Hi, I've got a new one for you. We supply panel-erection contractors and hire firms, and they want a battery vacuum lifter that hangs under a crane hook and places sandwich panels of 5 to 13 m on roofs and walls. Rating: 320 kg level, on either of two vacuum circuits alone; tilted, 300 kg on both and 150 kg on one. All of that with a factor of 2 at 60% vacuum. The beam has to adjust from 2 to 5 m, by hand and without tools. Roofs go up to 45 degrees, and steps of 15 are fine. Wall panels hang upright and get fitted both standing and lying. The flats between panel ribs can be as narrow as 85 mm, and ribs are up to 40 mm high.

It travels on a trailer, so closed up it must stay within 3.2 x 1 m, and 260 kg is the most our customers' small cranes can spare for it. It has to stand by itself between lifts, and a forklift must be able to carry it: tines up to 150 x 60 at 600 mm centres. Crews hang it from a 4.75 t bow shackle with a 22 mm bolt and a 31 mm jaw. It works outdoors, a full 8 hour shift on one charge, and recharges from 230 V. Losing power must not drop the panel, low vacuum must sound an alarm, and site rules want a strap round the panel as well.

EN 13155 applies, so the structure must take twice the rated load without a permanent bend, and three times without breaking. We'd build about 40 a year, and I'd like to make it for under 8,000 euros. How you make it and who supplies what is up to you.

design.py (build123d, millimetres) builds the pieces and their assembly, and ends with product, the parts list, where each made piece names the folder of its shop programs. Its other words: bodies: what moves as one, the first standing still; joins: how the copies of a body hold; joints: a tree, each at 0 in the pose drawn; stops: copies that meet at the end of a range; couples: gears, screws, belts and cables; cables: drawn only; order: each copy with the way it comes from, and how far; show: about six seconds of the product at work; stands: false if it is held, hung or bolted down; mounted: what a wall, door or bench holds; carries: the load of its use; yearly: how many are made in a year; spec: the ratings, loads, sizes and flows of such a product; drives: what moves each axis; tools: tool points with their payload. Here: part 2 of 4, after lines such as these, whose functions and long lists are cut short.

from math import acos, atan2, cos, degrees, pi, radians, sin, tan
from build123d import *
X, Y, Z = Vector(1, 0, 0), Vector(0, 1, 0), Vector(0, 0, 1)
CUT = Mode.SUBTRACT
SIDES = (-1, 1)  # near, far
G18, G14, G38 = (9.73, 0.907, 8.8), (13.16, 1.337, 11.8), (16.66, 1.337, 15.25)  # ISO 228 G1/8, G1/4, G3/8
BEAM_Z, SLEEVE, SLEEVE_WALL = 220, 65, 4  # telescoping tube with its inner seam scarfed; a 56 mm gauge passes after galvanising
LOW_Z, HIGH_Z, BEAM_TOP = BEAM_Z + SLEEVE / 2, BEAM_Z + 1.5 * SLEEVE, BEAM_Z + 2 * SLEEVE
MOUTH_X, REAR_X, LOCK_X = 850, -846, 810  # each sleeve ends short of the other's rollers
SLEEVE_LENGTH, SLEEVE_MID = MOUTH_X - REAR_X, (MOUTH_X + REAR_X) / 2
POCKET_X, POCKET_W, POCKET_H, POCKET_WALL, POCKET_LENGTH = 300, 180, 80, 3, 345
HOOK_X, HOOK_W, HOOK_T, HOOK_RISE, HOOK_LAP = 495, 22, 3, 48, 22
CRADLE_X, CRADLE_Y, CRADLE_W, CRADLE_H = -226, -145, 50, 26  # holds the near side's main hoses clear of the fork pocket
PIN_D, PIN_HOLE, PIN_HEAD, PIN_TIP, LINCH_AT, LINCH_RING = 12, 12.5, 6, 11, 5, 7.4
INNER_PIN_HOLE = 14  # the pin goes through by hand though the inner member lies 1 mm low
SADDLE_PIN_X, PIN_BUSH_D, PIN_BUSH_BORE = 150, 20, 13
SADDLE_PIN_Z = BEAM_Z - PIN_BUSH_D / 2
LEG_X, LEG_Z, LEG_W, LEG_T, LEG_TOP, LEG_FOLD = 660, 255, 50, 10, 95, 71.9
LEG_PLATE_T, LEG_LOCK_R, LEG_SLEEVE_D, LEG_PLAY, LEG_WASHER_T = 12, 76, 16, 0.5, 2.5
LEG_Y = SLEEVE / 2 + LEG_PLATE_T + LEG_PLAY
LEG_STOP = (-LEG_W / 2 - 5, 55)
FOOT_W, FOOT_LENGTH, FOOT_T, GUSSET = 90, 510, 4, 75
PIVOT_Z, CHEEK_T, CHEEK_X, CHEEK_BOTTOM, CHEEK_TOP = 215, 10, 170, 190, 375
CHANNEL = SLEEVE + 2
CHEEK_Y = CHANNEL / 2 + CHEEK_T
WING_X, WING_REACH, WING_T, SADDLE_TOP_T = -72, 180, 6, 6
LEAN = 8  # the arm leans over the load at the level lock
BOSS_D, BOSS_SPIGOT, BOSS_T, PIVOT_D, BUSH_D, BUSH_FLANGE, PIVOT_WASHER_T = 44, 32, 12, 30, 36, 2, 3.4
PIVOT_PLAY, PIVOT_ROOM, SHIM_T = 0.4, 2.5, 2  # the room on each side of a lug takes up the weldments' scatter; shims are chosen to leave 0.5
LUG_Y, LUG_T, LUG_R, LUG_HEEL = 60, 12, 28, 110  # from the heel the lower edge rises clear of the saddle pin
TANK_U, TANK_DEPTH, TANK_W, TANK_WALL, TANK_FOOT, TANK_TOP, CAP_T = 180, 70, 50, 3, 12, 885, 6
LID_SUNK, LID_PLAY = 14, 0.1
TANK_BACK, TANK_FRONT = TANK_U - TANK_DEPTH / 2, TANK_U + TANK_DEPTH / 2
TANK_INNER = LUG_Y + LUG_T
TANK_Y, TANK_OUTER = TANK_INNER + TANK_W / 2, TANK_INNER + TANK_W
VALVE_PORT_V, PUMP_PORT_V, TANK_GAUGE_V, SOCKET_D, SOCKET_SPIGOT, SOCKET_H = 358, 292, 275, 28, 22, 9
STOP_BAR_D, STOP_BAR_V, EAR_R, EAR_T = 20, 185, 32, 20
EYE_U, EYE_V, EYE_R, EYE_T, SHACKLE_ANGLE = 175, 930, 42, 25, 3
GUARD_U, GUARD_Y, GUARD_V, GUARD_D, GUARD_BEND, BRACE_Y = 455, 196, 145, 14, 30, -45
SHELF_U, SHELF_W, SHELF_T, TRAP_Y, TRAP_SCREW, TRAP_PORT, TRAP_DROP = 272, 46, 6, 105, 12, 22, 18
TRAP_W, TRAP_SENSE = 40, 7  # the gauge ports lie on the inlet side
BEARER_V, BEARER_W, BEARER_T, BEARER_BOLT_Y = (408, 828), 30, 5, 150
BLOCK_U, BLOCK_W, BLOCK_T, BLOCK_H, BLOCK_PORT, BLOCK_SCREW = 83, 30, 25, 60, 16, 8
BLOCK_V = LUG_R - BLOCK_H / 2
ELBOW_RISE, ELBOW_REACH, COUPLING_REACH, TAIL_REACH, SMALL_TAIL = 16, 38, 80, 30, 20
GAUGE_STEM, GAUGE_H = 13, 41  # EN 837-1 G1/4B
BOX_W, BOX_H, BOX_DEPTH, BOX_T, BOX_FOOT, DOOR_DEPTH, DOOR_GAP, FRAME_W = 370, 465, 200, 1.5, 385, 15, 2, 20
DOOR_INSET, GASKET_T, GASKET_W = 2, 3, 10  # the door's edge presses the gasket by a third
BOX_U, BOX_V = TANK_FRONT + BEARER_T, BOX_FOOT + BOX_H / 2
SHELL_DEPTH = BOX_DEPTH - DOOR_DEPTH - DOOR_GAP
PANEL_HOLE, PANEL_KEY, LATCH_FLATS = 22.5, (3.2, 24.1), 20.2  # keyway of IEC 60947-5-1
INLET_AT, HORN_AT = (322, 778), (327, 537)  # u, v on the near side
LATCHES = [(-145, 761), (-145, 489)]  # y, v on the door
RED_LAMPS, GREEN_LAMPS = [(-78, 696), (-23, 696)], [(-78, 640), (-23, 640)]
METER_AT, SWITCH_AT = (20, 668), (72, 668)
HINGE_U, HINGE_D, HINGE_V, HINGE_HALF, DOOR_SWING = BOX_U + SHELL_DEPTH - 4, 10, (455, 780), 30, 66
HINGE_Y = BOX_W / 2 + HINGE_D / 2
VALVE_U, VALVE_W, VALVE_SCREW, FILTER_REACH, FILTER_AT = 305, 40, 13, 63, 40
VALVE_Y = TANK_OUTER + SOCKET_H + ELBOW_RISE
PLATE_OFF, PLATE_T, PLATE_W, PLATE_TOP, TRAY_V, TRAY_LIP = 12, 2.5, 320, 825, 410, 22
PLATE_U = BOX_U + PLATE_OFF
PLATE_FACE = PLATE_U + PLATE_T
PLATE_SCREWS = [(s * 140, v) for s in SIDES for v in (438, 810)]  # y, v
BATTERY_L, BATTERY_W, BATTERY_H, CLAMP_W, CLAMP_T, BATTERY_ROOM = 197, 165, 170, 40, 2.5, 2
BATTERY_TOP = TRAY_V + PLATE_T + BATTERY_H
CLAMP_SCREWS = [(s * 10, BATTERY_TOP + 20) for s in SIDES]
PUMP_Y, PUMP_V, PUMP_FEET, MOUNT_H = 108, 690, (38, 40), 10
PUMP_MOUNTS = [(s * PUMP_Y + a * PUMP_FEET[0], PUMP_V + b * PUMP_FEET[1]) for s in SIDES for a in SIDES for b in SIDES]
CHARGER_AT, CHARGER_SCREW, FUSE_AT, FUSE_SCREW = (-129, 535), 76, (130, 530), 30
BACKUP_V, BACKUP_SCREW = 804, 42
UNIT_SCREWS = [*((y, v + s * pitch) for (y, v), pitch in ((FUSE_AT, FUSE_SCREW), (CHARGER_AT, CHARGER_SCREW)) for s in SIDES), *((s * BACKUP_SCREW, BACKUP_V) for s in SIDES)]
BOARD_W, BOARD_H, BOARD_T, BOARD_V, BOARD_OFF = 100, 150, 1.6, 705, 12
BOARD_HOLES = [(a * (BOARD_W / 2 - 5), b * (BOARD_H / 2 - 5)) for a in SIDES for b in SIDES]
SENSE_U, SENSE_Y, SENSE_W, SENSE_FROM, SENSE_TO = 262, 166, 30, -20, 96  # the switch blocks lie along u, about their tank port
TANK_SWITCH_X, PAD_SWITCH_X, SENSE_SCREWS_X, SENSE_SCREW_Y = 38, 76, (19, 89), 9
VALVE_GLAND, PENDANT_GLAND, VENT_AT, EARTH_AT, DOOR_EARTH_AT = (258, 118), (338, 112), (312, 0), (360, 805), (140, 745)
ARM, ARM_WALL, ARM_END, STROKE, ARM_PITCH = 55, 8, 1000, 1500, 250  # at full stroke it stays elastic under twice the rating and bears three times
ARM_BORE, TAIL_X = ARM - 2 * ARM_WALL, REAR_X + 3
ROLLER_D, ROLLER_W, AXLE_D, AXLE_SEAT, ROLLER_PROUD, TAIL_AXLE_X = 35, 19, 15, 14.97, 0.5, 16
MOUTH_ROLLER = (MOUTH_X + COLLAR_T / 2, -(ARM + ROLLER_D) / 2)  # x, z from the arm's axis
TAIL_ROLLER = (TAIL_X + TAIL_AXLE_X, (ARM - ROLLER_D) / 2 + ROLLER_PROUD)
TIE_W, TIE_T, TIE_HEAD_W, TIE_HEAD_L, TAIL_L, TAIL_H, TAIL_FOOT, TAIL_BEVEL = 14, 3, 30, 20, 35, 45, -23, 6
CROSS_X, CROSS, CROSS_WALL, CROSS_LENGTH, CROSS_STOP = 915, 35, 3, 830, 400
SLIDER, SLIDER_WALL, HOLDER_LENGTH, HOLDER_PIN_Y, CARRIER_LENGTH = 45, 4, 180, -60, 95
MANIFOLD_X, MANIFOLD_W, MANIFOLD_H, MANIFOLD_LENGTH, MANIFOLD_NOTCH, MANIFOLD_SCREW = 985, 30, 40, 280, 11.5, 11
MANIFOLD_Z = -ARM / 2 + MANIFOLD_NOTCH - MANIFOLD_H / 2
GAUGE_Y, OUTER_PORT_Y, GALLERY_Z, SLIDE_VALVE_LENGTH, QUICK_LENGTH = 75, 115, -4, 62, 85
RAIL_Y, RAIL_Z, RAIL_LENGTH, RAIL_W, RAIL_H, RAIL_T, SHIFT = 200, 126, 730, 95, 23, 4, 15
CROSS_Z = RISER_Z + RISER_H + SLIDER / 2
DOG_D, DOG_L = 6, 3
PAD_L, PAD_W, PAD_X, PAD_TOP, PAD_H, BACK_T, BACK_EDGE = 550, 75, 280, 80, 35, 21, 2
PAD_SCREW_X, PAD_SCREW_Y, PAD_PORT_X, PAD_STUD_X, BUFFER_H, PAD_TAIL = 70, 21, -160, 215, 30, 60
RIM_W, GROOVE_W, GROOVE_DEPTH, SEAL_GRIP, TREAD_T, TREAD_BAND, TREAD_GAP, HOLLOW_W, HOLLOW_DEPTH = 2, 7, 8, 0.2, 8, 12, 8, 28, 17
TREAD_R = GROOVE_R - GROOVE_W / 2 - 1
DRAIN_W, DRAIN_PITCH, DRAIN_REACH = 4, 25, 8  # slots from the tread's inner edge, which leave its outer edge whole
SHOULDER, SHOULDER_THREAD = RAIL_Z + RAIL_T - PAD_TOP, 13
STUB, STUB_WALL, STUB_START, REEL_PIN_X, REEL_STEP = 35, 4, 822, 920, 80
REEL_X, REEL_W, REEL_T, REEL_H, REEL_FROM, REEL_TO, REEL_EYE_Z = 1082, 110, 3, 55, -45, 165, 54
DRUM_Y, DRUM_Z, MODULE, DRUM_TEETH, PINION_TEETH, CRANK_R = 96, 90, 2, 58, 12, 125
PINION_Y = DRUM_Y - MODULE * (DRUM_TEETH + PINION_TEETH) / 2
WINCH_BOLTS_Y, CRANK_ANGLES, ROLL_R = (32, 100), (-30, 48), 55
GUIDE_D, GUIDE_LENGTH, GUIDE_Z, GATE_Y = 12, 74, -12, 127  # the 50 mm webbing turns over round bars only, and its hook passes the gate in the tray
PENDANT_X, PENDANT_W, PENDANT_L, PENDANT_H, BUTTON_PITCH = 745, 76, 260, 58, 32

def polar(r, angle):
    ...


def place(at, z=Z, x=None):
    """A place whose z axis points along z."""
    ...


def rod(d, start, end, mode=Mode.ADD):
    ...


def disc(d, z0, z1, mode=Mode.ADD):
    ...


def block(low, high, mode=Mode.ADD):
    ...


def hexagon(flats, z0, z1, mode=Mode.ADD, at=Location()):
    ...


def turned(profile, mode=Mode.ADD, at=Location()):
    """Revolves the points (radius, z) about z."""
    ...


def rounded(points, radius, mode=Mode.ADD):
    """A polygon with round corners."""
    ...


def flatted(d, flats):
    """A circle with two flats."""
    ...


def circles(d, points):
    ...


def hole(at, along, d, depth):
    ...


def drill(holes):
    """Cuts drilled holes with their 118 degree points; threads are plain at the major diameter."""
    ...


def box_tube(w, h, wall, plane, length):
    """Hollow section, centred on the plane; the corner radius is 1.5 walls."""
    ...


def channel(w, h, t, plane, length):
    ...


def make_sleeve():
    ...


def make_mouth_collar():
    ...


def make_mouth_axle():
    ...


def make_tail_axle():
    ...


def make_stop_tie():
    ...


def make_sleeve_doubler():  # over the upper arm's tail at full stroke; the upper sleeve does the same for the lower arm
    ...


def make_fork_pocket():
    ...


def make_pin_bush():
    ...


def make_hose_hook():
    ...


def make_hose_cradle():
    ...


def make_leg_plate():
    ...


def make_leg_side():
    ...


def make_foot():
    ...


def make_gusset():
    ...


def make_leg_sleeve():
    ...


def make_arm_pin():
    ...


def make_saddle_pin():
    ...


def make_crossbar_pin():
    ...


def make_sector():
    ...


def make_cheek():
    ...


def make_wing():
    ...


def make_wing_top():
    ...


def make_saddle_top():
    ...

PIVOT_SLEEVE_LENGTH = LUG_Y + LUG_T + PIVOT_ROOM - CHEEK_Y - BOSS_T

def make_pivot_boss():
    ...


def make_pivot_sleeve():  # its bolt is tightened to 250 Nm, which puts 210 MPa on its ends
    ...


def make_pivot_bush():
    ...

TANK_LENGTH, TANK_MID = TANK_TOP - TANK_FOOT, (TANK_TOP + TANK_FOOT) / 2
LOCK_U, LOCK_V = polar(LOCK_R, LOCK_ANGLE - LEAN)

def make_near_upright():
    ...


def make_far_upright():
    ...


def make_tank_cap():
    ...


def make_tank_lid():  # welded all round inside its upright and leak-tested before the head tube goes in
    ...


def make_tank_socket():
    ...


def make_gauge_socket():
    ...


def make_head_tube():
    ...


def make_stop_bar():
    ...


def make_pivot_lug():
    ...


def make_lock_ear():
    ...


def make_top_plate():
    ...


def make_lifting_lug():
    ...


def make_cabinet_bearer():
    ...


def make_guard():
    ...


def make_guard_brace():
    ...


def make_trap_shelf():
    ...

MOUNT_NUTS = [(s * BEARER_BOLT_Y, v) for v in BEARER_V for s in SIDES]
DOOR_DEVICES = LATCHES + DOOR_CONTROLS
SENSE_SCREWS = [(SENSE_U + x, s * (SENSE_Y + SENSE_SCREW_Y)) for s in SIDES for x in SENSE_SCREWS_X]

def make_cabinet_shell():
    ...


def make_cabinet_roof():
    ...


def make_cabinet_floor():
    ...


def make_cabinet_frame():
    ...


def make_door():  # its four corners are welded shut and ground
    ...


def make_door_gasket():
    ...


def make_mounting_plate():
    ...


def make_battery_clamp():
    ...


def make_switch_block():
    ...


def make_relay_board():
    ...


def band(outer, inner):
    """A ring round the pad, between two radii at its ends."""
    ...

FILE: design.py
def make_pad_tread():  # it backs the seal against the vacuum, and the panel bears on it when the seal is squeezed by 27%
    with BuildPart() as tread:
        with BuildSketch():
            band(TREAD_R, TREAD_R - TREAD_BAND)
            with Locations((PAD_PORT_X, 0)):  # lets the vacuum through to the seal
                Rectangle(TREAD_GAP, PAD_W / 2, align=(Align.CENTER, Align.MIN), mode=CUT)
            with Locations(*((PAD_PORT_X + k * DRAIN_PITCH, 0) for k in range(-3, 16))):  # drain slots
                Rectangle(DRAIN_W, 2 * (TREAD_R - TREAD_BAND + DRAIN_REACH), mode=CUT)
        extrude(amount=TREAD_T)
    return tread.part


# ---- Winch trays

STUB_END = REEL_X + REEL_W / 2 - 8
STUB_LENGTH, STUB_MID = STUB_END - STUB_START, (STUB_END + STUB_START) / 2
STUB_HOLES = [hole((REEL_PIN_X - s - STUB_MID, -STUB / 2, 0), Y, INNER_PIN_HOLE, STUB + 2) for s in (0, REEL_STEP)]
REEL_MID = (REEL_FROM + REEL_TO) / 2


def make_winch_stub():
    with BuildPart() as stub:
        box_tube(STUB, STUB, STUB_WALL, Plane.YZ, STUB_LENGTH)
        drill(STUB_HOLES)
    return stub.part


def make_winch_tray():
    with BuildPart() as tray:
        channel(REEL_W, REEL_H, REEL_T, Plane.XZ, REEL_TO - REEL_FROM)
        for y in WINCH_BOLTS_Y:
            rod(9, (0, y - REEL_MID, 0), (0, y - REEL_MID, REEL_T), CUT)
        with BuildSketch():
            with Locations((0, GATE_Y - REEL_MID)):
                Rectangle(GUIDE_LENGTH, REEL_TO - GATE_Y, align=(Align.CENTER, Align.MIN))
        extrude(amount=REEL_T, mode=CUT)
    return tray.part


def make_strap_plate():
    top, w = STUB / 2 + REEL_H + 3, REEL_W / 2 + 3
    with BuildPart() as plate:
        with BuildSketch():
            rounded([(-w, top), (-w, 15), (-36, -15), (36, -15), (w, 15), (w, top)], 4)
            circles(24, [(0, REEL_EYE_Z)])
        extrude(amount=REEL_T)
    return plate.part


def make_strap_guide():
    with BuildPart() as bar:
        disc(GUIDE_D, -GUIDE_LENGTH / 2, GUIDE_LENGTH / 2)
    return bar.part


# ---- Standard parts

def hex_bolt(d, length):  # ISO 4017
    flats, head = {8: (13, 5.3), 10: (16, 6.4), 20: (30, 12.5)}[d]
    with BuildPart() as bolt:
        hexagon(flats, 0, head)
        turned([(0, 0), (flats, 0), (flats, head - flats * 0.29), (flats / 2, head), (0, head)], Mode.INTERSECT)
        disc(d, -length, 0)
    return bolt.part


def cap_screw(d, length):  # ISO 4762
    head, key = {4: (7, 3), 5: (8.5, 4), 6: (10, 5), 8: (13, 6)}[d]
    with BuildPart() as screw:
        disc(head, 0, d)
        disc(d, -length, 0)
        hexagon(key, 0.45 * d, d, CUT)
    return screw.part


def pan_screw():  # ISO 7045 M3 x 6
    with BuildPart() as screw:
        turned([(0, -6), (1.5, -6), (1.5, 0), (2.8, 0), (2.8, 1.1), (1.6, 2.4), (0, 2.4)])
    return screw.part


def ring(outer, bore, height):
    with BuildPart() as part:
        disc(outer, 0, height)
        disc(bore, 0, height, CUT)
    return part.part


def nut(d, flats, height):
    with BuildPart() as part:
        hexagon(flats, 0, height)
        disc(d, 0, height, CUT)
    return part.part


def piloted_nut(d, body, height, pilot, flats=False):
    """A clinch nut or a weld nut, with its pilot below z = 0."""
    with BuildPart() as part:
        if flats:
            hexagon(body, 0, height)
        else:
            disc(body, 0, height)
        disc(pilot, -0.9, 0)
        disc(d, -0.9, height, CUT)
    return part.part


def lock_nut(d):  # ISO 7040
    flats, height, top = {5: (8, 4.7, 6.2), 6: (10, 5.2, 7)}[d]
    with BuildPart() as part:
        hexagon(flats, 0, height)
        turned([(0, height), (0.47 * flats, height), (0.4 * flats, top), (0, top)])
        disc(d, 0, top, CUT)
    return part.part


def stud(d, z0, z1):
    with BuildPart() as part:
        disc(d, z0, z1)
    return part.part


def gland(d, flats, height, bore):
    with BuildPart() as part:
        turned([(0, -8), (d / 2, -8), (d / 2, 5.5), (flats / 2 + 1, 5.5), (flats / 2 + 1, height - 5), (d / 2, height), (0, height)])
        hexagon(flats, 0, 3.5)
        disc(bore, -8, height, CUT)
    return part.part


def make_shoulder_screw():  # ISO 7379
    with BuildPart() as screw:
        turned([(0, -SHOULDER - SHOULDER_THREAD), (4, -SHOULDER - SHOULDER_THREAD), (4, -SHOULDER), (5, -SHOULDER), (5, 0), (8, 0), (8, 6.4), (7.4, 7), (0, 7)])
        hexagon(5, 3, 7, CUT)
    return screw.part


def make_linch_pin():  # the ring snaps over the end of the pin that it keeps
    with BuildPart() as pin:
        disc(4.5, -22, PIN_D / 2)
        block((-4, -8.6, PIN_D / 2), (4, 4, PIN_D / 2 + 8))
        with Locations(place((0, -LINCH_RING, -5), Y)):
            Torus(15, 1.2)
    return pin.part


def make_roller_hub():  # yoke-type track roller NUTR 15: inner ring and side washers
    w, bore = ROLLER_W / 2, AXLE_D / 2
    with BuildPart() as hub:
        turned([(bore, -w), (12, -w), (12, 1.5 - w), (10, 1.5 - w), (10, w - 1.5), (12, w - 1.5), (12, w), (bore, w)])
    return hub.part


def make_roller_ring():  # its outer ring
    w, r = ROLLER_W / 2 - 0.5, ROLLER_D / 2
    with BuildPart() as tyre:
        turned([(12.05, -w), (r - 0.6, -w), (r, 0.6 - w), (r, w - 0.6), (r - 0.6, w), (12.05, w), (12.05, w - 1.05), (10.03, w - 1.05), (10.03, 1.05 - w), (12.05, 1.05 - w)])
    return tyre.part


def make_star_knob():  # DIN 6336; the shoulder behind the stud's dog point is at z = 0
    with BuildPart() as knob:
        with BuildSketch(Plane.XY.offset(34)):
            Circle(25)
            with PolarLocations(29, 7):
                Circle(8, mode=CUT)
        extrude(amount=15)
        turned([(0, 0), (4, 0), (5, 1), (5, 19), (11, 19), (12, 34), (22, 34), (25, 37), (25, 45), (20, 49), (0, 49)], Mode.INTERSECT)
        turned([(0, -DOG_L), (DOG_D / 2 - 0.5, -DOG_L), (DOG_D / 2, 0.5 - DOG_L), (DOG_D / 2, 0), (4.5, 0), (5, 0.5), (5, 19), (11, 19), (12, 34), (0, 34)])
    return knob.part


def plunger_body(d, pin, nose):
    with BuildPart() as body:
        disc(d, -nose, 0)
        hexagon(d + 3, 0, 10)
        disc(pin + 0.1, -nose, 10, CUT)
    return body.part


def plunger_pin(pin, nose, reach, knob):
    r, end, k = pin / 2, -nose - reach, knob / 2
    with BuildPart() as part:
        turned([(0, end), (r - 0.8, end), (r, end + 0.8), (r, 10), (0.55 * k, 10), (0.5 * k, 30), (k, 36), (k, 42), (0.7 * k, 46), (0, 47)])
    return part.part


SHACKLE_JAW, SHACKLE_D, SHACKLE_PIN = 31, 19, 22
SPLIT_PIN_AT = SHACKLE_JAW + 2 * SHACKLE_D + 18.5


def make_shackle_bow():
    y, centre, r, waist = (SHACKLE_JAW + SHACKLE_D) / 2, 61.5, 35, 30
    neck = centre - ((r + waist) ** 2 - (y + waist) ** 2) ** 0.5
    meet = (centre + (neck - centre) * r / (r + waist), (y + waist) * r / (r + waist))
    with BuildPart() as bow:
        with BuildLine() as path:
            Line((16, y), (neck, y))
            TangentArc((neck, y), meet, tangent=(1, 0))
            ThreePointArc(meet, (centre + r, 0), (meet[0], -meet[1]))
            TangentArc((neck, -y), (meet[0], -meet[1]), tangent=(1, 0))
            Line((neck, -y), (16, -y))
        with BuildSketch(Plane((16, y, 0), z_dir=X)):
            Circle(SHACKLE_D / 2 - 0.2)
        sweep(path=path.line)
        for s in SIDES:
            rod(46, (0, s * SHACKLE_JAW / 2, 0), (0, s * (SHACKLE_JAW / 2 + SHACKLE_D), 0))
        rod(SHACKLE_PIN + 0.4, (0, -40, 0), (0, 40, 0), CUT)
    return bow.part


def make_shackle_bolt():
    with BuildPart() as bolt:
        hexagon(32, 0, 13)
        disc(SHACKLE_PIN, -SHACKLE_JAW - 2 * SHACKLE_D - 26, 0)
        rod(4, (-SHACKLE_PIN, 0, -SPLIT_PIN_AT), (SHACKLE_PIN, 0, -SPLIT_PIN_AT), CUT)
    return bolt.part


def make_split_pin():  # ISO 1234
    with BuildPart() as pin:
        rod(3.7, (-13, 0, -SPLIT_PIN_AT), (14.5, 0, -SPLIT_PIN_AT))
        for s in SIDES:  # the legs, spread
            rod(2, (-12, 0, -SPLIT_PIN_AT), (-15, s * 7, -SPLIT_PIN_AT))
        with Locations((17, 0, -SPLIT_PIN_AT)):
            Torus(3.2, 1)
    return pin.part


# ---- Vacuum fittings; each bears on z = 0 with its thread below

def nipple(thread, flats, length=9):
    disc(thread[0], -length, 0)
    hexagon(flats, 0, 6)


def hose_elbow(reach, barbs=(1,), sleeve=0):
    with BuildPart() as elbow:
        nipple(G38, 19)
        disc(16, 6, ELBOW_RISE)
        with Locations((0, 0, ELBOW_RISE)):
            Sphere(10)
        for s in barbs:
            along = place((0, 0, ELBOW_RISE), s * X)
            turned([(0, 0), (7.5, 0), (7.5, 18), (8.5, 18), (8.5, reach), (0, reach)], at=along)
            if sleeve:
                turned([(0, 22), (11.5, 22), (11.5, 22 + sleeve), (0, 22 + sleeve)], at=along)
        for s in barbs:
            rod(9, (-3 * s, 0, ELBOW_RISE), (s * reach, 0, ELBOW_RISE), CUT)
        disc(8, -9, ELBOW_RISE, CUT)
    return elbow.part


def hose_tail(thread, flats, d, reach, bore, length=9):
    with BuildPart() as tail:
        nipple(thread, flats, length)
        disc(d, 6, reach)
        disc(bore, -length, reach, CUT)
    return tail.part


def make_quick_coupling():
    with BuildPart() as coupling:
        nipple(G14, 19)
        turned([(0, 6), (9, 6), (9, 20), (11.5, 20), (11.5, 44), (7, 46), (7, 54), (8.5, 54), (8.5, 62), (5.5, 64), (5.5, QUICK_LENGTH), (0, QUICK_LENGTH)])
        disc(6, -9, QUICK_LENGTH, CUT)
    return coupling.part


def make_slide_valve():
    with BuildPart() as valve:
        nipple(G38, 22)
        disc(18, 6, SLIDE_VALVE_LENGTH)
        hexagon(22, SLIDE_VALVE_LENGTH - 14, SLIDE_VALVE_LENGTH)
        disc(9, -9, SLIDE_VALVE_LENGTH, CUT)
        disc(G38[0], SLIDE_VALVE_LENGTH - 11, SLIDE_VALVE_LENGTH, CUT)
    return valve.part


def make_valve_sleeve():
    with BuildPart() as sleeve:
        turned([(9, 14), (13, 14), (15, 16), (15, 22), (14, 24), (14, 38), (15, 40), (15, 46), (13, 48), (9, 48)])
    return sleeve.part


def make_gauge():
    dial = GAUGE_H - 3
    with BuildPart() as body:
        disc(G14[0], -GAUGE_STEM, 0)
        hexagon(19, 0, 12)
        turned([(0, 12), (27, 12), (30, 15), (30, dial - 5), (31.5, dial - 5), (31.5, GAUGE_H), (28, GAUGE_H), (28, dial), (0, dial)])
        block((-1, -6, dial), (1, 23, dial + 1))
        disc(3, -GAUGE_STEM, 4, CUT)
    return body.part


def screw_plug(thread, head):  # DIN 908
    with BuildPart() as plug:
        disc(thread[0], -6, 0)
        disc(head, 0, 3)
        hexagon(5, -2, 3, CUT)
    return plug.part


def make_inlet_screen():
    with BuildPart() as screen:
        disc(G14[0], 0, 6)
        disc(17, -1.5, 0)
        with GridLocations(3.4, 3.4, 3, 3):
            Cylinder(1.2, 12, mode=CUT)
    return screen.part


def make_trap_head():
    """Its inlet, from the pads, is at -y."""
    w = TRAP_W / 2
    with BuildPart() as head:
        block((-w, -TRAP_PORT, -32), (w, TRAP_PORT, 0))
        fillet(head.edges().filter_by(Axis.Z), 4)
        rod(4, (-w, -TRAP_SENSE, -TRAP_DROP), (w, -TRAP_SENSE, -TRAP_DROP), CUT)
        for s in SIDES:
            rod(G18[0], (s * w, -TRAP_SENSE, -TRAP_DROP), (s * (w - 8), -TRAP_SENSE, -TRAP_DROP), CUT)
            rod(G38[0], (0, s * TRAP_PORT, -TRAP_DROP), (0, s * (TRAP_PORT - 11), -TRAP_DROP), CUT)
            rod(9, (0, s * TRAP_PORT, -TRAP_DROP), (0, s * 4, -TRAP_DROP), CUT)
            rod(7, (0, s * 6, -TRAP_DROP), (0, s * 6, -32), CUT)
            rod(5, (0, s * TRAP_SCREW, 0), (0, s * TRAP_SCREW, -8), CUT)
    return head.part


def bowl(d, top, length):
    r, end = d / 2, top - length
    with BuildPart() as part:
        turned([(r, top), (r, end + 8), (r - 6, end), (4, end), (4, end - 10), (0, end - 10), (0, end + 2), (r - 7, end + 2), (r - 2, end + 9), (r - 2, top)])
    return part.part


def make_filter_head():
    with BuildPart() as head:
        turned([(0, 18), (17, 18), (21, 14), (21, -32), (18, -36), (0, -36)])
        rod(22, (19 - FILTER_AT, 0, 0), (FILTER_REACH - FILTER_AT, 0, 0))
        rod(19, (-FILTER_AT, 0, 0), (0, 0, 0))
        rod(G38[0], (-FILTER_AT - 9, 0, 0), (-FILTER_AT, 0, 0))
        rod(G38[0], (FILTER_REACH - FILTER_AT - 11, 0, 0), (FILTER_REACH - FILTER_AT, 0, 0), CUT)
        for s, end in zip(SIDES, (FILTER_AT + 9, FILTER_REACH - FILTER_AT)):
            rod(9, (s * end, 0, 0), (s * 3, 0, 0), CUT)
            rod(7, (s * 6, 0, 0), (s * 6, 0, -36), CUT)
    return head.part


def make_solenoid_valve():
    """Drawn at "grip": port 1 (-x, tank) is open to port 2 (+x, pads). At "release" it shuts port 1 and vents port 2 downward. Both valves lie this way round."""
    w, top = VALVE_W / 2, BOX_FOOT - VALVE_PORT_V
    with BuildPart() as valve:
        block((-w, -w, -18), (w, w, top))
        block((-16, w, -16), (16, w + 36, 18))
        disc(14, -36, -18)
        rod(9, (-w, 0, 0), (w, 0, 0), CUT)
        for s in SIDES:
            rod(G38[0], (s * w, 0, 0), (s * (w - 11), 0, 0), CUT)
            rod(4, (s * VALVE_SCREW, 0, top), (s * VALVE_SCREW, 0, top - 10), CUT)
    return valve.part


def make_valve_plug():  # EN 175301-803 form A
    with BuildPart() as plug:
        block((-17, -15, 0), (17, 15, 24))
        fillet(plug.edges().filter_by(Axis.Z), 4)
        disc(15, 22, 24, CUT)
    return plug.part


def make_check_valve():
    with BuildPart() as valve:
        nipple(G14, 17)
        hexagon(17, 6, 28)
        disc(12, 28, 45)
        disc(7, -9, 45, CUT)
    return valve.part


def make_vacuum_switch():
    with BuildPart() as switch:
        nipple(G18, 17, 7)
        disc(28, 6, 60)
        disc(3, -7, 4, CUT)
    return switch.part


# ---- Electrical units

PUMP_AXIS, PUMP_INLET = 42, (0, 34, 81)


def make_pump():
    a, b = PUMP_FEET
    with BuildPart() as pump:
        block((-a - 7, -b - 9, 0), (a + 7, b + 9, 3))
        block((-15, -b, 3), (15, b, 15))
        rod(62, (0, -66, PUMP_AXIS), (0, 52, PUMP_AXIS))
        block((-40, 52, 6), (40, 108, 92))
        rod(12, (0, 52, PUMP_INLET[2]), PUMP_INLET)
        rod(16, (22, 84, 92), (22, 84, 110))  # silencer
        rod(7, (0, 70, PUMP_INLET[2]), PUMP_INLET, CUT)
        for x, y in [(i * a, j * b) for i in SIDES for j in SIDES]:
            rod(5.5, (x, y, 0), (x, y, 3), CUT)
        armature(0.1, CUT)
    return pump.part


def armature(play=0, mode=Mode.ADD):
    rod(8 + play, (0, -66 if play else -60, PUMP_AXIS), (0, 80 + play, PUMP_AXIS), mode)
    rod(38 + 10 * play, (0, -40 - play, PUMP_AXIS), (0, 20 + play, PUMP_AXIS), mode)


def make_pump_rotor():
    with BuildPart() as rotor:
        armature()
    return rotor.part


def make_rubber_mount():
    with BuildPart() as mount:
        disc(15, 0, MOUNT_H)
        disc(5, -6, MOUNT_H + 10)
    return mount.part


BATTERY_POLES = [(s * 78, BATTERY_H, BATTERY_W - 25) for s in SIDES]  # minus, plus


def make_battery():
    with BuildPart() as battery:
        block((-BATTERY_L / 2, 0, 0), (BATTERY_L / 2, BATTERY_H, BATTERY_W))
        chamfer(battery.edges(), 3)
        for x, y, z in BATTERY_POLES:
            rod(14, (x, y, z), (x, y + 6, z))
    return battery.part


def tabbed_case(w, length, h, screw):
    with BuildPart() as case:
        block((-w / 2, -length / 2, 0), (w / 2, length / 2, h))
        fillet(case.edges().filter_by(Axis.Y), 3)
        block((-8, -screw - 6, 0), (8, screw + 6, 2))
        for s in SIDES:
            rod(4.5, (0, s * screw, 0), (0, s * screw, 2), CUT)
    return case.part


PANEL_NECK = 32


def panel_key():
    block((-1.5, 10, 0.2 - BOX_T), (1.5, 12.6, 0))


def panel_device(front):
    """A device for a 22.5 mm hole: a round front on z = 0, its threaded neck behind."""
    with BuildPart() as device:
        turned([(0, -PANEL_NECK), (11, -PANEL_NECK), (11, 0), *front])
        panel_key()
    return device.part


def panel_plate(w, h, t, bore=0):
    with BuildPart() as device:
        with BuildSketch():
            RectangleRounded(w, h, 3)
        extrude(amount=t)
        disc(22, -PANEL_NECK, 0)
        panel_key()
        if bore:
            disc(bore, -20, t, CUT)
    return device.part


def make_horn():
    with BuildPart() as horn:
        turned([(0, -PANEL_NECK), (11, -PANEL_NECK), (11, 0), (15, 0), (15, 4), (13, 6), (5, 6), (5, 3), (0, 3)])
        panel_key()
        for k in range(8):  # sound holes
            rod(2.5, (*polar(9, 45 * k), 3), (*polar(9, 45 * k), 6), CUT)
    return horn.part


def make_switch_knob():
    with BuildPart() as knob:
        disc(8, -20, 5)
        disc(28, 5, 11)
        block((-4, -18, 11), (4, 18, 23))
    return knob.part


def make_mains_inlet():
    with BuildPart() as inlet:
        with BuildSketch() as outline:
            Rectangle(48, 70)
            fillet(outline.vertices().group_by(Axis.Y)[-1], 22)
        extrude(amount=18)
        chamfer(inlet.edges().group_by(Axis.Z)[-1], 5)
        disc(22, -24, 0)
        panel_key()
    return inlet.part


LATCH_REACH = DOOR_DEPTH + DOOR_GAP + BOX_T


def make_latch_body():
    with BuildPart() as body:
        turned([(0, 0), (14, 0), (13, 4), (0, 4)])
        extrude(flatted(22, LATCH_FLATS - 0.4), 0.2 - LATCH_REACH)
        disc(8.1, -LATCH_REACH, 4, CUT)
    return body.part


def latch_spindle(keyed):
    """With the chained key in it, or with its bare double bit."""
    with BuildPart() as spindle:
        disc(8, -LATCH_REACH, 4)
        if keyed:
            disc(20, 4, 10)
            block((-20, -3, 10), (20, 3, 24))
        else:
            disc(14, 4, 5)
            block((-6, -1.5, 5), (6, 1.5, 7))
        block((-2.8, -2.8, -LATCH_REACH - 2.8), (2.8, 2.8, -LATCH_REACH))
        disc(4, -LATCH_REACH - 3, -LATCH_REACH + 7, CUT)
    return spindle.part


def make_latch_cam():
    """It lies behind the cabinet's frame and holds the door on its gasket."""
    with BuildPart() as cam:
        block((-30, -8, -LATCH_REACH - 3), (8, 8, -LATCH_REACH))
        with BuildSketch(Plane.YZ.offset(-30)):
            for s in SIDES:  # ramps that draw the door in
                Polygon(*[(s * 2.5, -LATCH_REACH), (s * 8, -LATCH_REACH), (s * 8, -LATCH_REACH - 2)][::-s], align=None)
        extrude(amount=18, dir=X, mode=CUT)
        block((-2.85, -2.85, -LATCH_REACH - 3), (2.85, 2.85, -LATCH_REACH), CUT)
    return cam.part


def hinge_half(pin):
    with BuildPart() as half:
        turned([(0, 0), (HINGE_D / 2, 0), (HINGE_D / 2, HINGE_HALF - 6), (1.5, HINGE_HALF), (0, HINGE_HALF)])
        if pin:
            disc(6, -15, 0)
        else:
            disc(6.1, 0, 16, CUT)
            block((HINGE_D / 2, 8, 0), (HINGE_D / 2 + DOOR_INSET, 15, HINGE_HALF - 6))
        block((HINGE_D / 2 - 2, 1, 0), (HINGE_D / 2, 15, HINGE_HALF - 6))
    return half.part


BOOT_SEAT, BUMPER_SEAT = (place((0, s * PENDANT_L / 2, PENDANT_H / 2), s * Y) for s in (1, -1))
BUTTON_SEATS = [Pos(0, (k - 1.5) * BUTTON_PITCH, PENDANT_H - 10) for k in range(4)]


def flanged_neck(mode=Mode.ADD, at=Location()):
    """What keeps a button, boot or bumper in the pendant's wall"""
    turned([(0, 0), (8, 0), (8, -3), (11, -3), (11, -6), (0, -6)], mode, at)


def make_pendant():
    with BuildPart() as pendant:
        block((-PENDANT_W / 2, -PENDANT_L / 2, 0), (PENDANT_W / 2, PENDANT_L / 2, PENDANT_H))
        fillet(pendant.edges(), 12)
        with BuildSketch(Plane.XY.offset(PENDANT_H)):
            RectangleRounded(48, 4 * BUTTON_PITCH + 20, 8)
        extrude(amount=-10, mode=CUT)
        with BuildSketch(Plane.XY.offset(13)):  # the seam between its two shells
            RectangleRounded(PENDANT_W + 2, PENDANT_L + 2, 13)
            RectangleRounded(PENDANT_W - 2, PENDANT_L - 2, 11, mode=CUT)
        extrude(amount=1, mode=CUT)
        for seat in (BOOT_SEAT, BUMPER_SEAT, *BUTTON_SEATS):
            flanged_neck(CUT, seat)
    return pendant.part


def make_pendant_button():
    with BuildPart() as button:
        turned([(0, 0), (12, 0), (12, 8), (11, 9), (0, 9)])
        flanged_neck()
    return button.part


def make_pendant_boot():
    with BuildPart() as boot:
        turned([(3.1, 0), (18, 0), (18, 14), (14, 16), (8, 75), (3.1, 75)])
        flanged_neck()
        with Locations(place((0, -23, 9), X)):  # the eye that it hangs by
            Torus(6.5, 2)
    return boot.part


def make_pendant_bumper():
    with BuildPart() as bumper:
        with BuildSketch():
            RectangleRounded(52, 28, 6)
        extrude(amount=4)
        flanged_neck()
    return bumper.part


# ---- Hand winch; x runs along the drum, from the middle of the tray

WINCH_W, WINCH_T, GEAR_X, CRANK_X = 96, 3, 26, 66


def spur_gear(teeth, x, width):
    """Involute teeth of 20 degrees about x, one of them pointing to +y."""
    pitch = MODULE * teeth / 2
    base, root, tip = pitch * cos(radians(20)), pitch - 1.25 * MODULE, pitch + 0.85 * MODULE
    involute = lambda r: degrees(tan(acos(base / r)) - acos(base / r)) if r > base else 0
    flank = [(r, degrees((pi * MODULE / 2 - 0.2) / 2 / pitch) + involute(pitch) - involute(r)) for r in (root, max(base, pitch - 1), pitch, tip)]
    tooth = [(r, -a) for r, a in flank] + flank[::-1]
    with BuildSketch(Plane.YZ.offset(x)) as wheel:
        Polygon(*(polar(r, 360 * k / teeth + a) for k in range(teeth) for r, a in tooth), align=None)
    extrude(wheel.sketch, width)


def make_winch_frame():
    base, w = STUB / 2 + REEL_T, WINCH_W / 2
    with BuildPart() as frame:
        block((-w, -42, base), (w, 125, base + WINCH_T))
        for x in (-w, w - WINCH_T):
            with BuildSketch(Plane.YZ.offset(x)):
                rounded([(-42, base), (125, base), (DRUM_Y + 14, DRUM_Z + 16), (PINION_Y - 16, DRUM_Z + 16)], 2)
            extrude(amount=WINCH_T)
        rod(12, (-w, DRUM_Y, DRUM_Z), (w, DRUM_Y, DRUM_Z))
        for s in SIDES:
            hexagon(17, 0, 7, at=place((s * w, DRUM_Y, DRUM_Z), s * X))
        rod(12.1, (-w, PINION_Y, DRUM_Z), (w, PINION_Y, DRUM_Z), CUT)
        for y in WINCH_BOLTS_Y:
            rod(16, (0, y, base), (0, y, base + 8))
            rod(8, (0, y, base), (0, y, base + 8), CUT)
    return frame.part


def make_winch_drum():
    inside = WINCH_W / 2 - WINCH_T - 0.3
    with BuildPart() as drum:
        turned([(6.05, -inside), (10, -inside), (10, -29), (58, -29), (58, -26), (22, -26), (22, GEAR_X), (10, GEAR_X), (10, inside), (6.05, inside)], at=place((0, 0, 0), X))
        spur_gear(DRUM_TEETH, GEAR_X, 6)
        rod(12.1, (-inside, 0, 0), (inside, 0, 0), CUT)
    return drum.part


def make_webbing():
    with BuildPart() as roll:
        turned([(22, -25), (ROLL_R, -25), (ROLL_R, 25), (22, 25)], at=place((0, 0, 0), X))
    return roll.part


def make_winch_crank():
    w = WINCH_W / 2
    with BuildPart() as crank:
        rod(12, (-w, 0, 0), (CRANK_X, 0, 0))
        hexagon(15, 0.3, 6, at=place((-w, 0, 0), -X))
        rod(12, (-w - 1, 0, 0), (-w, 0, 0))
        rod(16, (w + 0.3, 0, 0), (w + 6, 0, 0))
        spur_gear(PINION_TEETH, GEAR_X - 0.5, 10)
        with BuildSketch(Plane.YZ.offset(CRANK_X)):
            with Locations((0, -CRANK_R / 2)):
                SlotCenterToCenter(CRANK_R, 22, rotation=90)
        extrude(amount=6)
        rod(10, (CRANK_X, 0, -CRANK_R), (CRANK_X + 80, 0, -CRANK_R))
    return crank.part


def make_crank_grip():
    with BuildPart() as grip:
        turned([(5, 8), (11, 8), (10, 18), (12, 55), (11.5, 90), (7, 96), (0, 96), (0, 80), (5, 80)], at=place((CRANK_X, 0, -CRANK_R), X))
    return grip.part


def make_strap_hook():
    """Its nose lies in the eye of the strap plate, whose outer face is z = 0."""
    with BuildPart() as hook:
        with BuildSketch(Plane.XY.offset(1)):
            rounded([(-9, 6), (-9, -28), (-34, -62), (-34, -92), (34, -92), (34, -62), (9, -28), (9, 6)], 7)
            rounded([(0, -32), (-26, -66), (-26, -83), (26, -83), (26, -66)], 4, CUT)
        extrude(amount=7)
        rod(8, (0, 0, 1), (0, 0, -11))
        block((-3, -12, -10), (3, 0, -4))
    return hook.part


# ---- Places. Pairs of ends run right, left; pairs of sides run near, far.

def standing(x, y, z):
    """For a plate that stands in the xz plane and is thick toward -y."""
    return place((x, y, z), -Y, X)


def facing(u, y, v):
    """For what looks out of the door."""
    return HEAD * place((u, y, v), X, Y)


HEAD = Location((0, 0, PIVOT_Z), (0, -LEAN, 0))
HANDS = (1, -1)  # right, left
TURNS = [Rot(0, 0, 0), Rot(0, 0, 180)]
ENDS = [Pos(0, 0, z) * turn for z, turn in zip((HIGH_Z, LOW_Z), TURNS)]
CROSSES = [turn * Pos(CROSS_X, 0, CROSS_Z) for turn in TURNS]
MOUTH_AXLES, TAIL_AXLES = ([end * place((x, 0, z), Y) for end in ENDS] for x, z in (MOUTH_ROLLER, TAIL_ROLLER))
ROLLERS = [at * Pos(0, 0, s * ROLLER_W / 2) for at in MOUTH_AXLES + TAIL_AXLES for s in SIDES]
TIE_SCREWS = [ENDS[0] * Pos(-MOUTH_ROLLER[0], 0, TIE_T - ARM_BORE / 2), ENDS[1] * place((-MOUTH_ROLLER[0], 0, -ARM_BORE / 2), -Z)]
MANIFOLDS = [end * Pos(MANIFOLD_X, 0, MANIFOLD_Z) for end in ENDS]
REELS = [end * Pos(out, 0, 0) for end, out in zip(ENDS, (0, REEL_STEP))]
WINCHES = [reel * Pos(REEL_X, 0, 0) for reel in REELS]
DRUMS = [w * Pos(0, DRUM_Y, DRUM_Z) * Rot((180 - a * PINION_TEETH) / DRUM_TEETH, 0, 0) for w, a in zip(WINCHES, CRANK_ANGLES)]
CRANKS = [w * Pos(0, PINION_Y, DRUM_Z) * Rot(a, 0, 0) for w, a in zip(WINCHES, CRANK_ANGLES)]
STRAP_HOOKS = [WINCHES[0] * place((0, REEL_FROM - REEL_T, REEL_EYE_Z - 8), -Y, X), WINCHES[1] * place((0, REEL_TO + REEL_T, REEL_EYE_Z - 8), Y, -X)]
CARRIERS = [Pos(h * CROSS_X, s * RAIL_Y, 0) for h in HANDS for s in SIDES]
CARRIER_SLEEVES = [c * TURNS[c.position.Y < 0] * Pos(0, 0, CROSS_Z) for c in CARRIERS]  # turned so that the second nut lies outward
PADS = [carrier * turn * Pos(PAD_X, 0, PAD_TOP) for carrier in CARRIERS for turn in TURNS]
ARM_PINS = [Pos(h * x, 0, z) for x in (LOCK_X, REEL_PIN_X) for h, z in zip(HANDS, (HIGH_Z, LOW_Z))]
SADDLE_PIN_PLACES = [Pos(h * SADDLE_PIN_X, 0, SADDLE_PIN_Z) * Rot(0, h * 60, 0) for h in HANDS]
CROSS_PINS = [cross * place((0, HOLDER_PIN_Y, 0), -Y, Z) for cross in CROSSES]
LINCH_PINS = [at * Pos(0, -grip / 2 - LINCH_AT, 0) for places, grip in ((ARM_PINS, SLEEVE), (SADDLE_PIN_PLACES, 2 * CHEEK_Y), (CROSS_PINS, SLIDER)) for at in places]
CROSS_STOPS = [cross * Pos(0, h * s * CROSS_STOP, CROSS / 2) for cross, h in zip(CROSSES, HANDS) for s in SIDES]
SHACKLE = HEAD * Pos(EYE_U, 0, EYE_V) * Rot(0, -SHACKLE_ANGLE, 0)
SHACKLE_HALF = SHACKLE_JAW / 2 + SHACKLE_D
TILT_LOCK = HEAD * place((LOCK_U, -TANK_INNER, LOCK_V), -Y)
TILT_NOSE, LOCK_REACH, LEG_REACH = TANK_INNER - CHEEK_Y - 1, CHEEK_T + 1, 8

LEG_LOCKS = [place((h * LEG_X, LEG_Y + LEG_T, LEG_Z + LEG_LOCK_R), Y) for h in HANDS]
DOOR_U, FLOOR_TOP, BOARD_U, SHELF_V = BOX_U + BOX_DEPTH, BOX_FOOT + BOX_T, PLATE_U + BOARD_OFF, GUARD_V - SHELF_T / 2
DOOR = HEAD * place((DOOR_U, 0, BOX_V), -X, -Y)
SIDE_DEVICES = [HEAD * place((u, -BOX_W / 2, v), -Y, X) for u, v in (INLET_AT, HORN_AT)]
EARTHS = [HEAD * place((EARTH_AT[0], BOX_W / 2, EARTH_AT[1]), -Y), HEAD * place((DOOR_U, *DOOR_EARTH_AT), -X)]
GLANDS = [*(HEAD * place((VALVE_GLAND[0], s * VALVE_GLAND[1], BOX_FOOT), -Z) for s in SIDES), HEAD * place((*VENT_AT, BOX_FOOT), -Z), HEAD * place((*PENDANT_GLAND, BOX_FOOT), -Z)]
PENDANT = Pos(PENDANT_X, -15, BEAM_TOP)
BUTTONS = [PENDANT * seat for seat in BUTTON_SEATS]
VALVES = [HEAD * Pos(VALVE_U, s * VALVE_Y, VALVE_PORT_V) for s in SIDES]
FILTERS = [valve * Pos(VALVE_W / 2 + FILTER_AT, 0, 0) for valve in VALVES]
TRAPS = [HEAD * Pos(SHELF_U, s * TRAP_Y, SHELF_V) for s in SIDES]
SENSE_BLOCKS = [HEAD * Pos(SENSE_U, s * SENSE_Y, FLOOR_TOP) for s in SIDES]
PUMPS = [facing(PLATE_FACE + MOUNT_H, s * PUMP_Y, PUMP_V) for s in SIDES]
BATTERY = facing(PLATE_FACE, 0, TRAY_V + PLATE_T)
HOSE_BLOCKS = [HEAD * Pos(BLOCK_U, s * (TANK_INNER + BLOCK_T / 2), BLOCK_V) for s in SIDES]
TANK_SOCKETS = [HEAD * place((TANK_U, s * TANK_OUTER, v), s * Y, X) for v in (VALVE_PORT_V, PUMP_PORT_V) for s in SIDES]
GAUGE_SOCKETS = [HEAD * place((TANK_FRONT, s * TANK_Y, TANK_GAUGE_V), X) for s in SIDES]
TANK_ELBOWS = [socket * Pos(0, 0, SOCKET_H) for socket in TANK_SOCKETS]
FILTER_ELBOWS = [head * place((FILTER_REACH - FILTER_AT, 0, 0), X, -Z) for head in FILTERS]
TRAP_ELBOWS = [trap * place((0, -s * TRAP_PORT, -TRAP_DROP), -s * Y, X) for trap, s in zip(TRAPS, SIDES)]
TRAP_TEES = [trap * place((0, s * TRAP_PORT, -TRAP_DROP), s * Y, Z) for trap, s in zip(TRAPS, SIDES)]
BLOCK_ELBOWS, BLOCK_COUPLINGS = ([body * place((way * BLOCK_W / 2, 0, port * BLOCK_PORT), way * X, (0, s * sin(radians(swing)), -cos(radians(swing))))
                                  for body, s in zip(HOSE_BLOCKS, SIDES) for port, swing in zip((1, -1), swings)] for way, swings in ((1, (68, 48)), (-1, (46, 8))))
VALVE_TAILS = [valve * place((-VALVE_W / 2, 0, 0), -X) for valve in VALVES]
SENSE_TAILS, PAD_SENSE_TAILS = ([body * place((x, 0, 0), -Z) for body in SENSE_BLOCKS] for x in (0, PAD_SWITCH_X))
CHECK_VALVES, TANK_SWITCHES, PAD_SWITCHES = ([body * Pos(x, 0, SENSE_W) for body in SENSE_BLOCKS] for x in (0, TANK_SWITCH_X, PAD_SWITCH_X))
TRAP_PLUGS, TRAP_SENSE_TAILS = ([trap * place((way * TRAP_W / 2, s * TRAP_SENSE, -TRAP_DROP), way * X) for trap, s in zip(TRAPS, SIDES)] for way in SIDES)
SLIDE_VALVES = [m * place((-MANIFOLD_W / 2, s * GAUGE_Y, GALLERY_Z), -X) for m in MANIFOLDS for s in SIDES]
END_TAILS = [valve * Pos(0, 0, SLIDE_VALVE_LENGTH) for valve in SLIDE_VALVES]
QUICKS = [m * place((MANIFOLD_W / 2, s * y, GALLERY_Z), X) for m in MANIFOLDS for s in SIDES for y in (GAUGE_Y, OUTER_PORT_Y)]


def each(shape, places):
    return [at * shape for at in places]


if __name__ == "__main__":
    assembly = Compound(children=[
        *each(make_sleeve(), [end * Pos(SLEEVE_MID, 0, 0) for end in ENDS]),  # Sleeve
        *each(make_mouth_collar(), [end * place((MOUTH_X, 0, 0), X) for end in ENDS]),  # Mouth collar
        Pos(TAIL_ROLLER[0] + STROKE, 0, BEAM_TOP) * make_sleeve_doubler(),  # Sleeve doubler-1
        *each(make_mouth_axle(), MOUTH_AXLES),  # Mouth axle
        *each(make_tail_axle(), TAIL_AXLES),  # Tail axle
        *each(make_roller_hub(), ROLLERS),  # Roller hub
        *each(make_roller_ring(), ROLLERS),  # Roller ring
        *each(make_stop_tie(), [end * Pos(0, 0, -ARM_BORE / 2) for end in ENDS]),  # Stop tie
        *each(cap_screw(8, 16), TIE_SCREWS),  # Tie screw
        *each(make_fork_pocket(), [Pos(h * POCKET_X, 0, BEAM_Z - POCKET_H / 2) for h in HANDS]),  # Fork pocket
        *each(make_pin_bush(), [place((h * SADDLE_PIN_X, -SLEEVE / 2, SADDLE_PIN_Z), Y) for h in HANDS]),  # Pin bush
        *each(make_hose_hook(), [place((h * HOOK_X, 0, BEAM_TOP + HOOK_RISE), -Z) for h in HANDS]),  # Hose hook
        Pos(CRADLE_X, CRADLE_Y, BEAM_Z) * make_hose_cradle(),  # Hose cradle-1
        *each(make_leg_plate(), [place((h * LEG_X, s * (SLEEVE + LEG_PLATE_T) / 2 + h * LEG_PLATE_T / 2, LEG_Z), -h * Y, h * X) for h in HANDS for s in SIDES]),  # Leg plate
        *each(make_leg_side(), [standing(h * LEG_X, s * (LEG_Y + LEG_T / 2) + LEG_T / 2, LEG_Z) for h in HANDS for s in SIDES]),  # Leg side
        *each(make_foot(), [Pos(h * LEG_X, 0, 0) for h in HANDS]),  # Foot
        *each(make_gusset(), [place((h * LEG_X - s * FOOT_T / 2, s * (LEG_Y + LEG_T), FOOT_T), s * X, s * Y) for h in HANDS for s in SIDES]),  # Gusset
        *each(make_leg_sleeve(), [place((h * LEG_X, s * (LEG_Y - LEG_PLAY), LEG_Z), s * Y) for h in HANDS for s in SIDES]),  # Leg sleeve
        *each(ring(21, 10.7, LEG_WASHER_T), [place((h * LEG_X, s * (LEG_Y + LEG_T + LEG_PLAY), LEG_Z), s * Y) for h in HANDS for s in SIDES]),  # Leg washer
        *each(hex_bolt(10, 25), [place((h * LEG_X, s * (LEG_Y + LEG_T + LEG_PLAY + LEG_WASHER_T), LEG_Z), s * Y) for h in HANDS for s in SIDES]),  # Leg bolt
        *each(cap_screw(6, 8), [place((h * (LEG_X + LEG_STOP[0]), LEG_Y - LEG_PLAY, LEG_Z + LEG_STOP[1]), Y) for h in HANDS]),  # Leg stop screw
        *each(plunger_body(16, 8, LEG_T), LEG_LOCKS),  # Leg plunger body
        *each(plunger_pin(8, LEG_T, LEG_REACH, 31), LEG_LOCKS),  # Leg plunger
        standing(0, -CHANNEL / 2, PIVOT_Z) * make_sector(),  # Sector-1
        standing(0, CHEEK_Y, PIVOT_Z) * make_cheek(),  # Cheek-1
        Pos(0, 0, BEAM_TOP) * make_saddle_top(),  # Saddle top-1
        *each(make_wing(), [place((WING_X + k * (CHANNEL + WING_T) / 2 - s * WING_T / 2, 0, PIVOT_Z), s * X, s * Y) for s in SIDES for k in SIDES]),  # Wing
        *each(make_wing_top(), [Pos(WING_X, s * (WING_REACH + CHEEK_Y) / 2, BEAM_TOP) for s in SIDES]),  # Wing top
        *each(make_pivot_boss(), [place((0, s * CHEEK_Y, PIVOT_Z), s * Y) for s in SIDES]),  # Pivot boss
        *each(make_pivot_sleeve(), [place((0, s * (CHEEK_Y + BOSS_T), PIVOT_Z), s * Y) for s in SIDES]),  # Pivot sleeve
        *each(ring(42, PIVOT_D, SHIM_T), [place((0, s * (CHEEK_Y + BOSS_T), PIVOT_Z), s * Y) for s in SIDES]),  # Pivot shim
        *each(ring(39, 21.4, PIVOT_WASHER_T), [place((0, s * (CHEEK_Y + BOSS_T + PIVOT_SLEEVE_LENGTH), PIVOT_Z), s * Y) for s in SIDES]),  # Pivot washer
        *each(hex_bolt(20, 40), [place((0, s * (CHEEK_Y + BOSS_T + PIVOT_SLEEVE_LENGTH + PIVOT_WASHER_T), PIVOT_Z), s * Y) for s in SIDES]),  # Pivot bolt
        *each(make_saddle_pin(), [at * place((0, CHEEK_Y, 0), Y) for at in SADDLE_PIN_PLACES]),  # Saddle pin
        *each(make_arm_pin(), [at * place((0, SLEEVE / 2, 0), Y) for at in ARM_PINS]),  # Arm pin
        *each(make_crossbar_pin(), [at * place((0, SLIDER / 2, 0), Y) for at in CROSS_PINS]),  # Crossbar pin
        *each(make_linch_pin(), LINCH_PINS),  # Linch pin
        HEAD * Pos(TANK_U, -TANK_Y, TANK_MID) * make_near_upright(),  # Near upright-1
        HEAD * Pos(TANK_U, TANK_Y, TANK_MID) * make_far_upright(),  # Far upright-1
        *each(make_tank_cap(), [HEAD * Pos(TANK_U, s * TANK_Y, TANK_FOOT - CAP_T) for s in SIDES]),  # Tank cap
        *each(make_tank_lid(), [HEAD * Pos(TANK_U, s * TANK_Y, TANK_TOP - LID_SUNK - CAP_T) for s in SIDES]),  # Tank lid
        *each(make_tank_socket(), TANK_SOCKETS),  # Tank socket
        *each(make_gauge_socket(), GAUGE_SOCKETS),  # Gauge socket
        HEAD * Pos(TANK_U, 0, TANK_TOP - TANK_W / 2) * make_head_tube(),  # Head tube-1
        HEAD * place((TANK_U, 0, STOP_BAR_V), Y) * make_stop_bar(),  # Stop bar-1
        *each(make_pivot_lug(), [HEAD * standing(0, s * (LUG_Y + LUG_T / 2) + LUG_T / 2, 0) for s in SIDES]),  # Pivot lug
        *each(make_pivot_bush(), [HEAD * place((0, s * LUG_Y, 0), -s * Y) for s in SIDES]),  # Pivot bush
        HEAD * standing(LOCK_U, EAR_T - TANK_INNER, LOCK_V) * make_lock_ear(),  # Lock ear-1
        TILT_LOCK * plunger_body(20, 12, TILT_NOSE),  # Tilt plunger body-1
        TILT_LOCK * plunger_pin(12, TILT_NOSE, LOCK_REACH, 33),  # Tilt plunger-1
        HEAD * Pos(0, 0, TANK_TOP) * make_top_plate(),  # Top plate-1
        HEAD * standing(EYE_U, EYE_T / 2, EYE_V) * make_lifting_lug(),  # Lifting lug-1
        *each(make_cabinet_bearer(), [HEAD * place((TANK_FRONT + BEARER_T / 2, 0, v), X, -Z) for v in BEARER_V]),  # Cabinet bearer
        facing(GUARD_U, 0, GUARD_V) * make_guard(),  # Guard-1
        facing(SHELF_U + SHELF_W / 2, BRACE_Y, GUARD_V) * make_guard_brace(),  # Guard brace-1
        HEAD * Pos(SHELF_U, 0, SHELF_V) * make_trap_shelf(),  # Trap shelf-1
        SHACKLE * make_shackle_bow(),  # Shackle bow-1
        SHACKLE * place((0, -SHACKLE_HALF, 0), -Y) * make_shackle_bolt(),  # Shackle bolt-1
        SHACKLE * place((0, SHACKLE_HALF, 0), Y) * nut(SHACKLE_PIN, 32, 16),  # Shackle nut-1
        SHACKLE * place((0, -SHACKLE_HALF, 0), -Y) * make_split_pin(),  # Split pin-1
        facing(BOX_U, 0, BOX_V) * make_cabinet_shell(),  # Cabinet shell-1
        HEAD * Pos(BOX_U, 0, BOX_FOOT + BOX_H - BOX_T) * make_cabinet_roof(),  # Cabinet roof-1
        HEAD * Pos(BOX_U, 0, BOX_FOOT) * make_cabinet_floor(),  # Cabinet floor-1
        facing(BOX_U + SHELL_DEPTH - BOX_T, 0, BOX_V) * make_cabinet_frame(),  # Cabinet frame-1
        *each(piloted_nut(8, 14, 6.5, 10.4, flats=True), [facing(BOX_U + BOX_T, *p) for p in MOUNT_NUTS]),  # Cabinet weld nut
        *each(hex_bolt(8, 16), [HEAD * place((TANK_FRONT, *p), -X) for p in MOUNT_NUTS]),  # Cabinet bolt
        DOOR * make_door(),  # Door-1
        facing(BOX_U + SHELL_DEPTH, 0, BOX_V) * make_door_gasket(),  # Door gasket-1
        *each(hinge_half(True), [HEAD * place((HINGE_U, HINGE_Y, v), -Z, -Y) for v in HINGE_V]),  # Hinge pin half
        *each(hinge_half(False), [HEAD * place((HINGE_U, HINGE_Y, v), Z, -Y) for v in HINGE_V]),  # Hinge socket half
        *each(make_latch_body(), [facing(DOOR_U, *p) for p in LATCHES]),  # Latch body
        facing(DOOR_U, *LATCHES[0]) * latch_spindle(True),  # Latch key-1
        facing(DOOR_U, *LATCHES[1]) * latch_spindle(False),  # Latch spindle-1
        *each(make_latch_cam(), [facing(DOOR_U, *p) for p in LATCHES]),  # Latch cam
        *each(lamp := panel_device([(15, 0), (15, 6), (12, 10), (6, 12), (0, 12)]), [facing(DOOR_U, *p) for p in RED_LAMPS]),  # Red lamp
        *each(lamp, [facing(DOOR_U, *p) for p in GREEN_LAMPS]),  # Green lamp
        facing(DOOR_U, *METER_AT) * panel_plate(26, 37, 4),  # Charge indicator-1
        facing(DOOR_U, *SWITCH_AT) * panel_plate(48, 48, 5, 8.1),  # Main switch-1
        facing(DOOR_U, *SWITCH_AT) * make_switch_knob(),  # Switch knob-1
        SIDE_DEVICES[0] * make_mains_inlet(),  # Mains inlet-1
        SIDE_DEVICES[1] * make_horn(),  # Horn-1
        *each(nut(22, 29, 5), [at * Pos(0, 0, -BOX_T - 5) for at in (*(facing(DOOR_U, *p) for p in DOOR_DEVICES), *SIDE_DEVICES)]),  # Panel nut
        *each(stud(5, 0, 16), EARTHS),  # Earth stud
        *each(ring(10, 5.3, 0.6), [at * Pos(0, 0, BOX_T) for at in EARTHS]),  # Earth washer
        *each(nut(5, 8, 4.7), [at * Pos(0, 0, BOX_T + 0.6) for at in EARTHS]),  # Earth nut
        *each(gland(12, 15, 22, 6.5), GLANDS[:2]),  # Valve gland
        GLANDS[2] * gland(16, 19, 14, 12),  # Vent plug-1
        GLANDS[3] * gland(16, 19, 25, 9),  # Pendant gland-1
        *each(nut(12, 15, 4), [at * Pos(0, 0, -BOX_T - 4) for at in GLANDS[:2]]),  # Small gland nut
        *each(nut(16, 19, 4), [at * Pos(0, 0, -BOX_T - 4) for at in GLANDS[2:]]),  # Large gland nut
        *each(ring(8.7, 6, PLATE_OFF), [facing(BOX_U, *p) for p in PLATE_SCREWS]),  # Plate standoff
        facing(PLATE_U, 0, BOX_V) * make_mounting_plate(),  # Mounting plate-1
        *each(piloted_nut(5, 8.7, 2, 6.4), [HEAD * place((PLATE_U, *p), -X) for p in PUMP_MOUNTS + CLAMP_SCREWS]),  # Large clinch nut
        *each(piloted_nut(4, 7.9, 2, 5.4), [HEAD * place((PLATE_U, *p), -X) for p in UNIT_SCREWS]),  # Small clinch nut
        *each(cap_screw(6, 10), [facing(PLATE_FACE, *p) for p in PLATE_SCREWS]),  # Plate screw
        BATTERY * make_battery(),  # Battery-1
        facing(PLATE_FACE, 0, BATTERY_TOP) * make_battery_clamp(),  # Battery clamp-1
        *each(cap_screw(5, 8), [facing(PLATE_FACE + CLAMP_T, *p) for p in CLAMP_SCREWS]),  # Clamp screw
        *each(make_rubber_mount(), [facing(PLATE_FACE, *p) for p in PUMP_MOUNTS]),  # Rubber mount
        *each(make_pump(), PUMPS),  # Pump
        *each(make_pump_rotor(), PUMPS),  # Pump rotor
        *each(lock_nut(5), [facing(PLATE_FACE + MOUNT_H + 3, *p) for p in PUMP_MOUNTS]),  # Pump nut
        facing(PLATE_FACE, *CHARGER_AT) * tabbed_case(42, 140, 70, CHARGER_SCREW),  # Charger-1
        facing(PLATE_FACE, *FUSE_AT) * tabbed_case(24, 44, 30, FUSE_SCREW),  # Main fuse-1
        facing(PLATE_FACE, 0, BACKUP_V) * Rot(0, 0, 90) * tabbed_case(33, 68, 21, BACKUP_SCREW),  # Alarm battery-1
        *each(cap_screw(4, 8), [*(facing(PLATE_FACE + 2, *p) for p in UNIT_SCREWS),
                                *(HEAD * Pos(VALVE_U + k * VALVE_SCREW, s * VALVE_Y, FLOOR_TOP) for s in SIDES for k in SIDES),
                                *(HEAD * place((DOOR_U - LATCH_REACH - 3, *p), -X) for p in LATCHES),
                                *(HEAD * place((*p, BOX_FOOT), -Z) for p in SENSE_SCREWS)]),  # Unit screw
        *each(ring(4.2, 3, BOARD_OFF), [facing(PLATE_U, x, BOARD_V + y) for x, y in BOARD_HOLES]),  # Board standoff
        facing(BOARD_U, 0, BOARD_V) * make_relay_board(),  # Relay board-1
        *each(pan_screw(), [facing(BOARD_U + BOARD_T, x, BOARD_V + y) for x, y in BOARD_HOLES]),  # Board screw
        *each(make_switch_block(), SENSE_BLOCKS),  # Switch block
        *each(make_check_valve(), CHECK_VALVES),  # Check valve
        *each(switch := make_vacuum_switch(), TANK_SWITCHES),  # Vacuum switch
        *each(switch, PAD_SWITCHES),  # Pad switch
        *each(hose_tail(G18, 13, 7, SMALL_TAIL, 3, 7), PAD_SENSE_TAILS + TRAP_SENSE_TAILS),  # Sensing tail
        *each(make_solenoid_valve(), VALVES),  # Solenoid valve
        *each(make_valve_plug(), [valve * place((0, -VALVE_W / 2, 2), -Y) for valve in VALVES]),  # Valve plug
        *each(make_filter_head(), FILTERS),  # Filter head
        *each(bowl(28, -36, 38), FILTERS),  # Filter bowl
        *each(make_trap_head(), [trap * turn for trap, turn in zip(TRAPS, TURNS)]),  # Trap head
        *each(bowl(40, -32, 65), TRAPS),  # Trap bowl
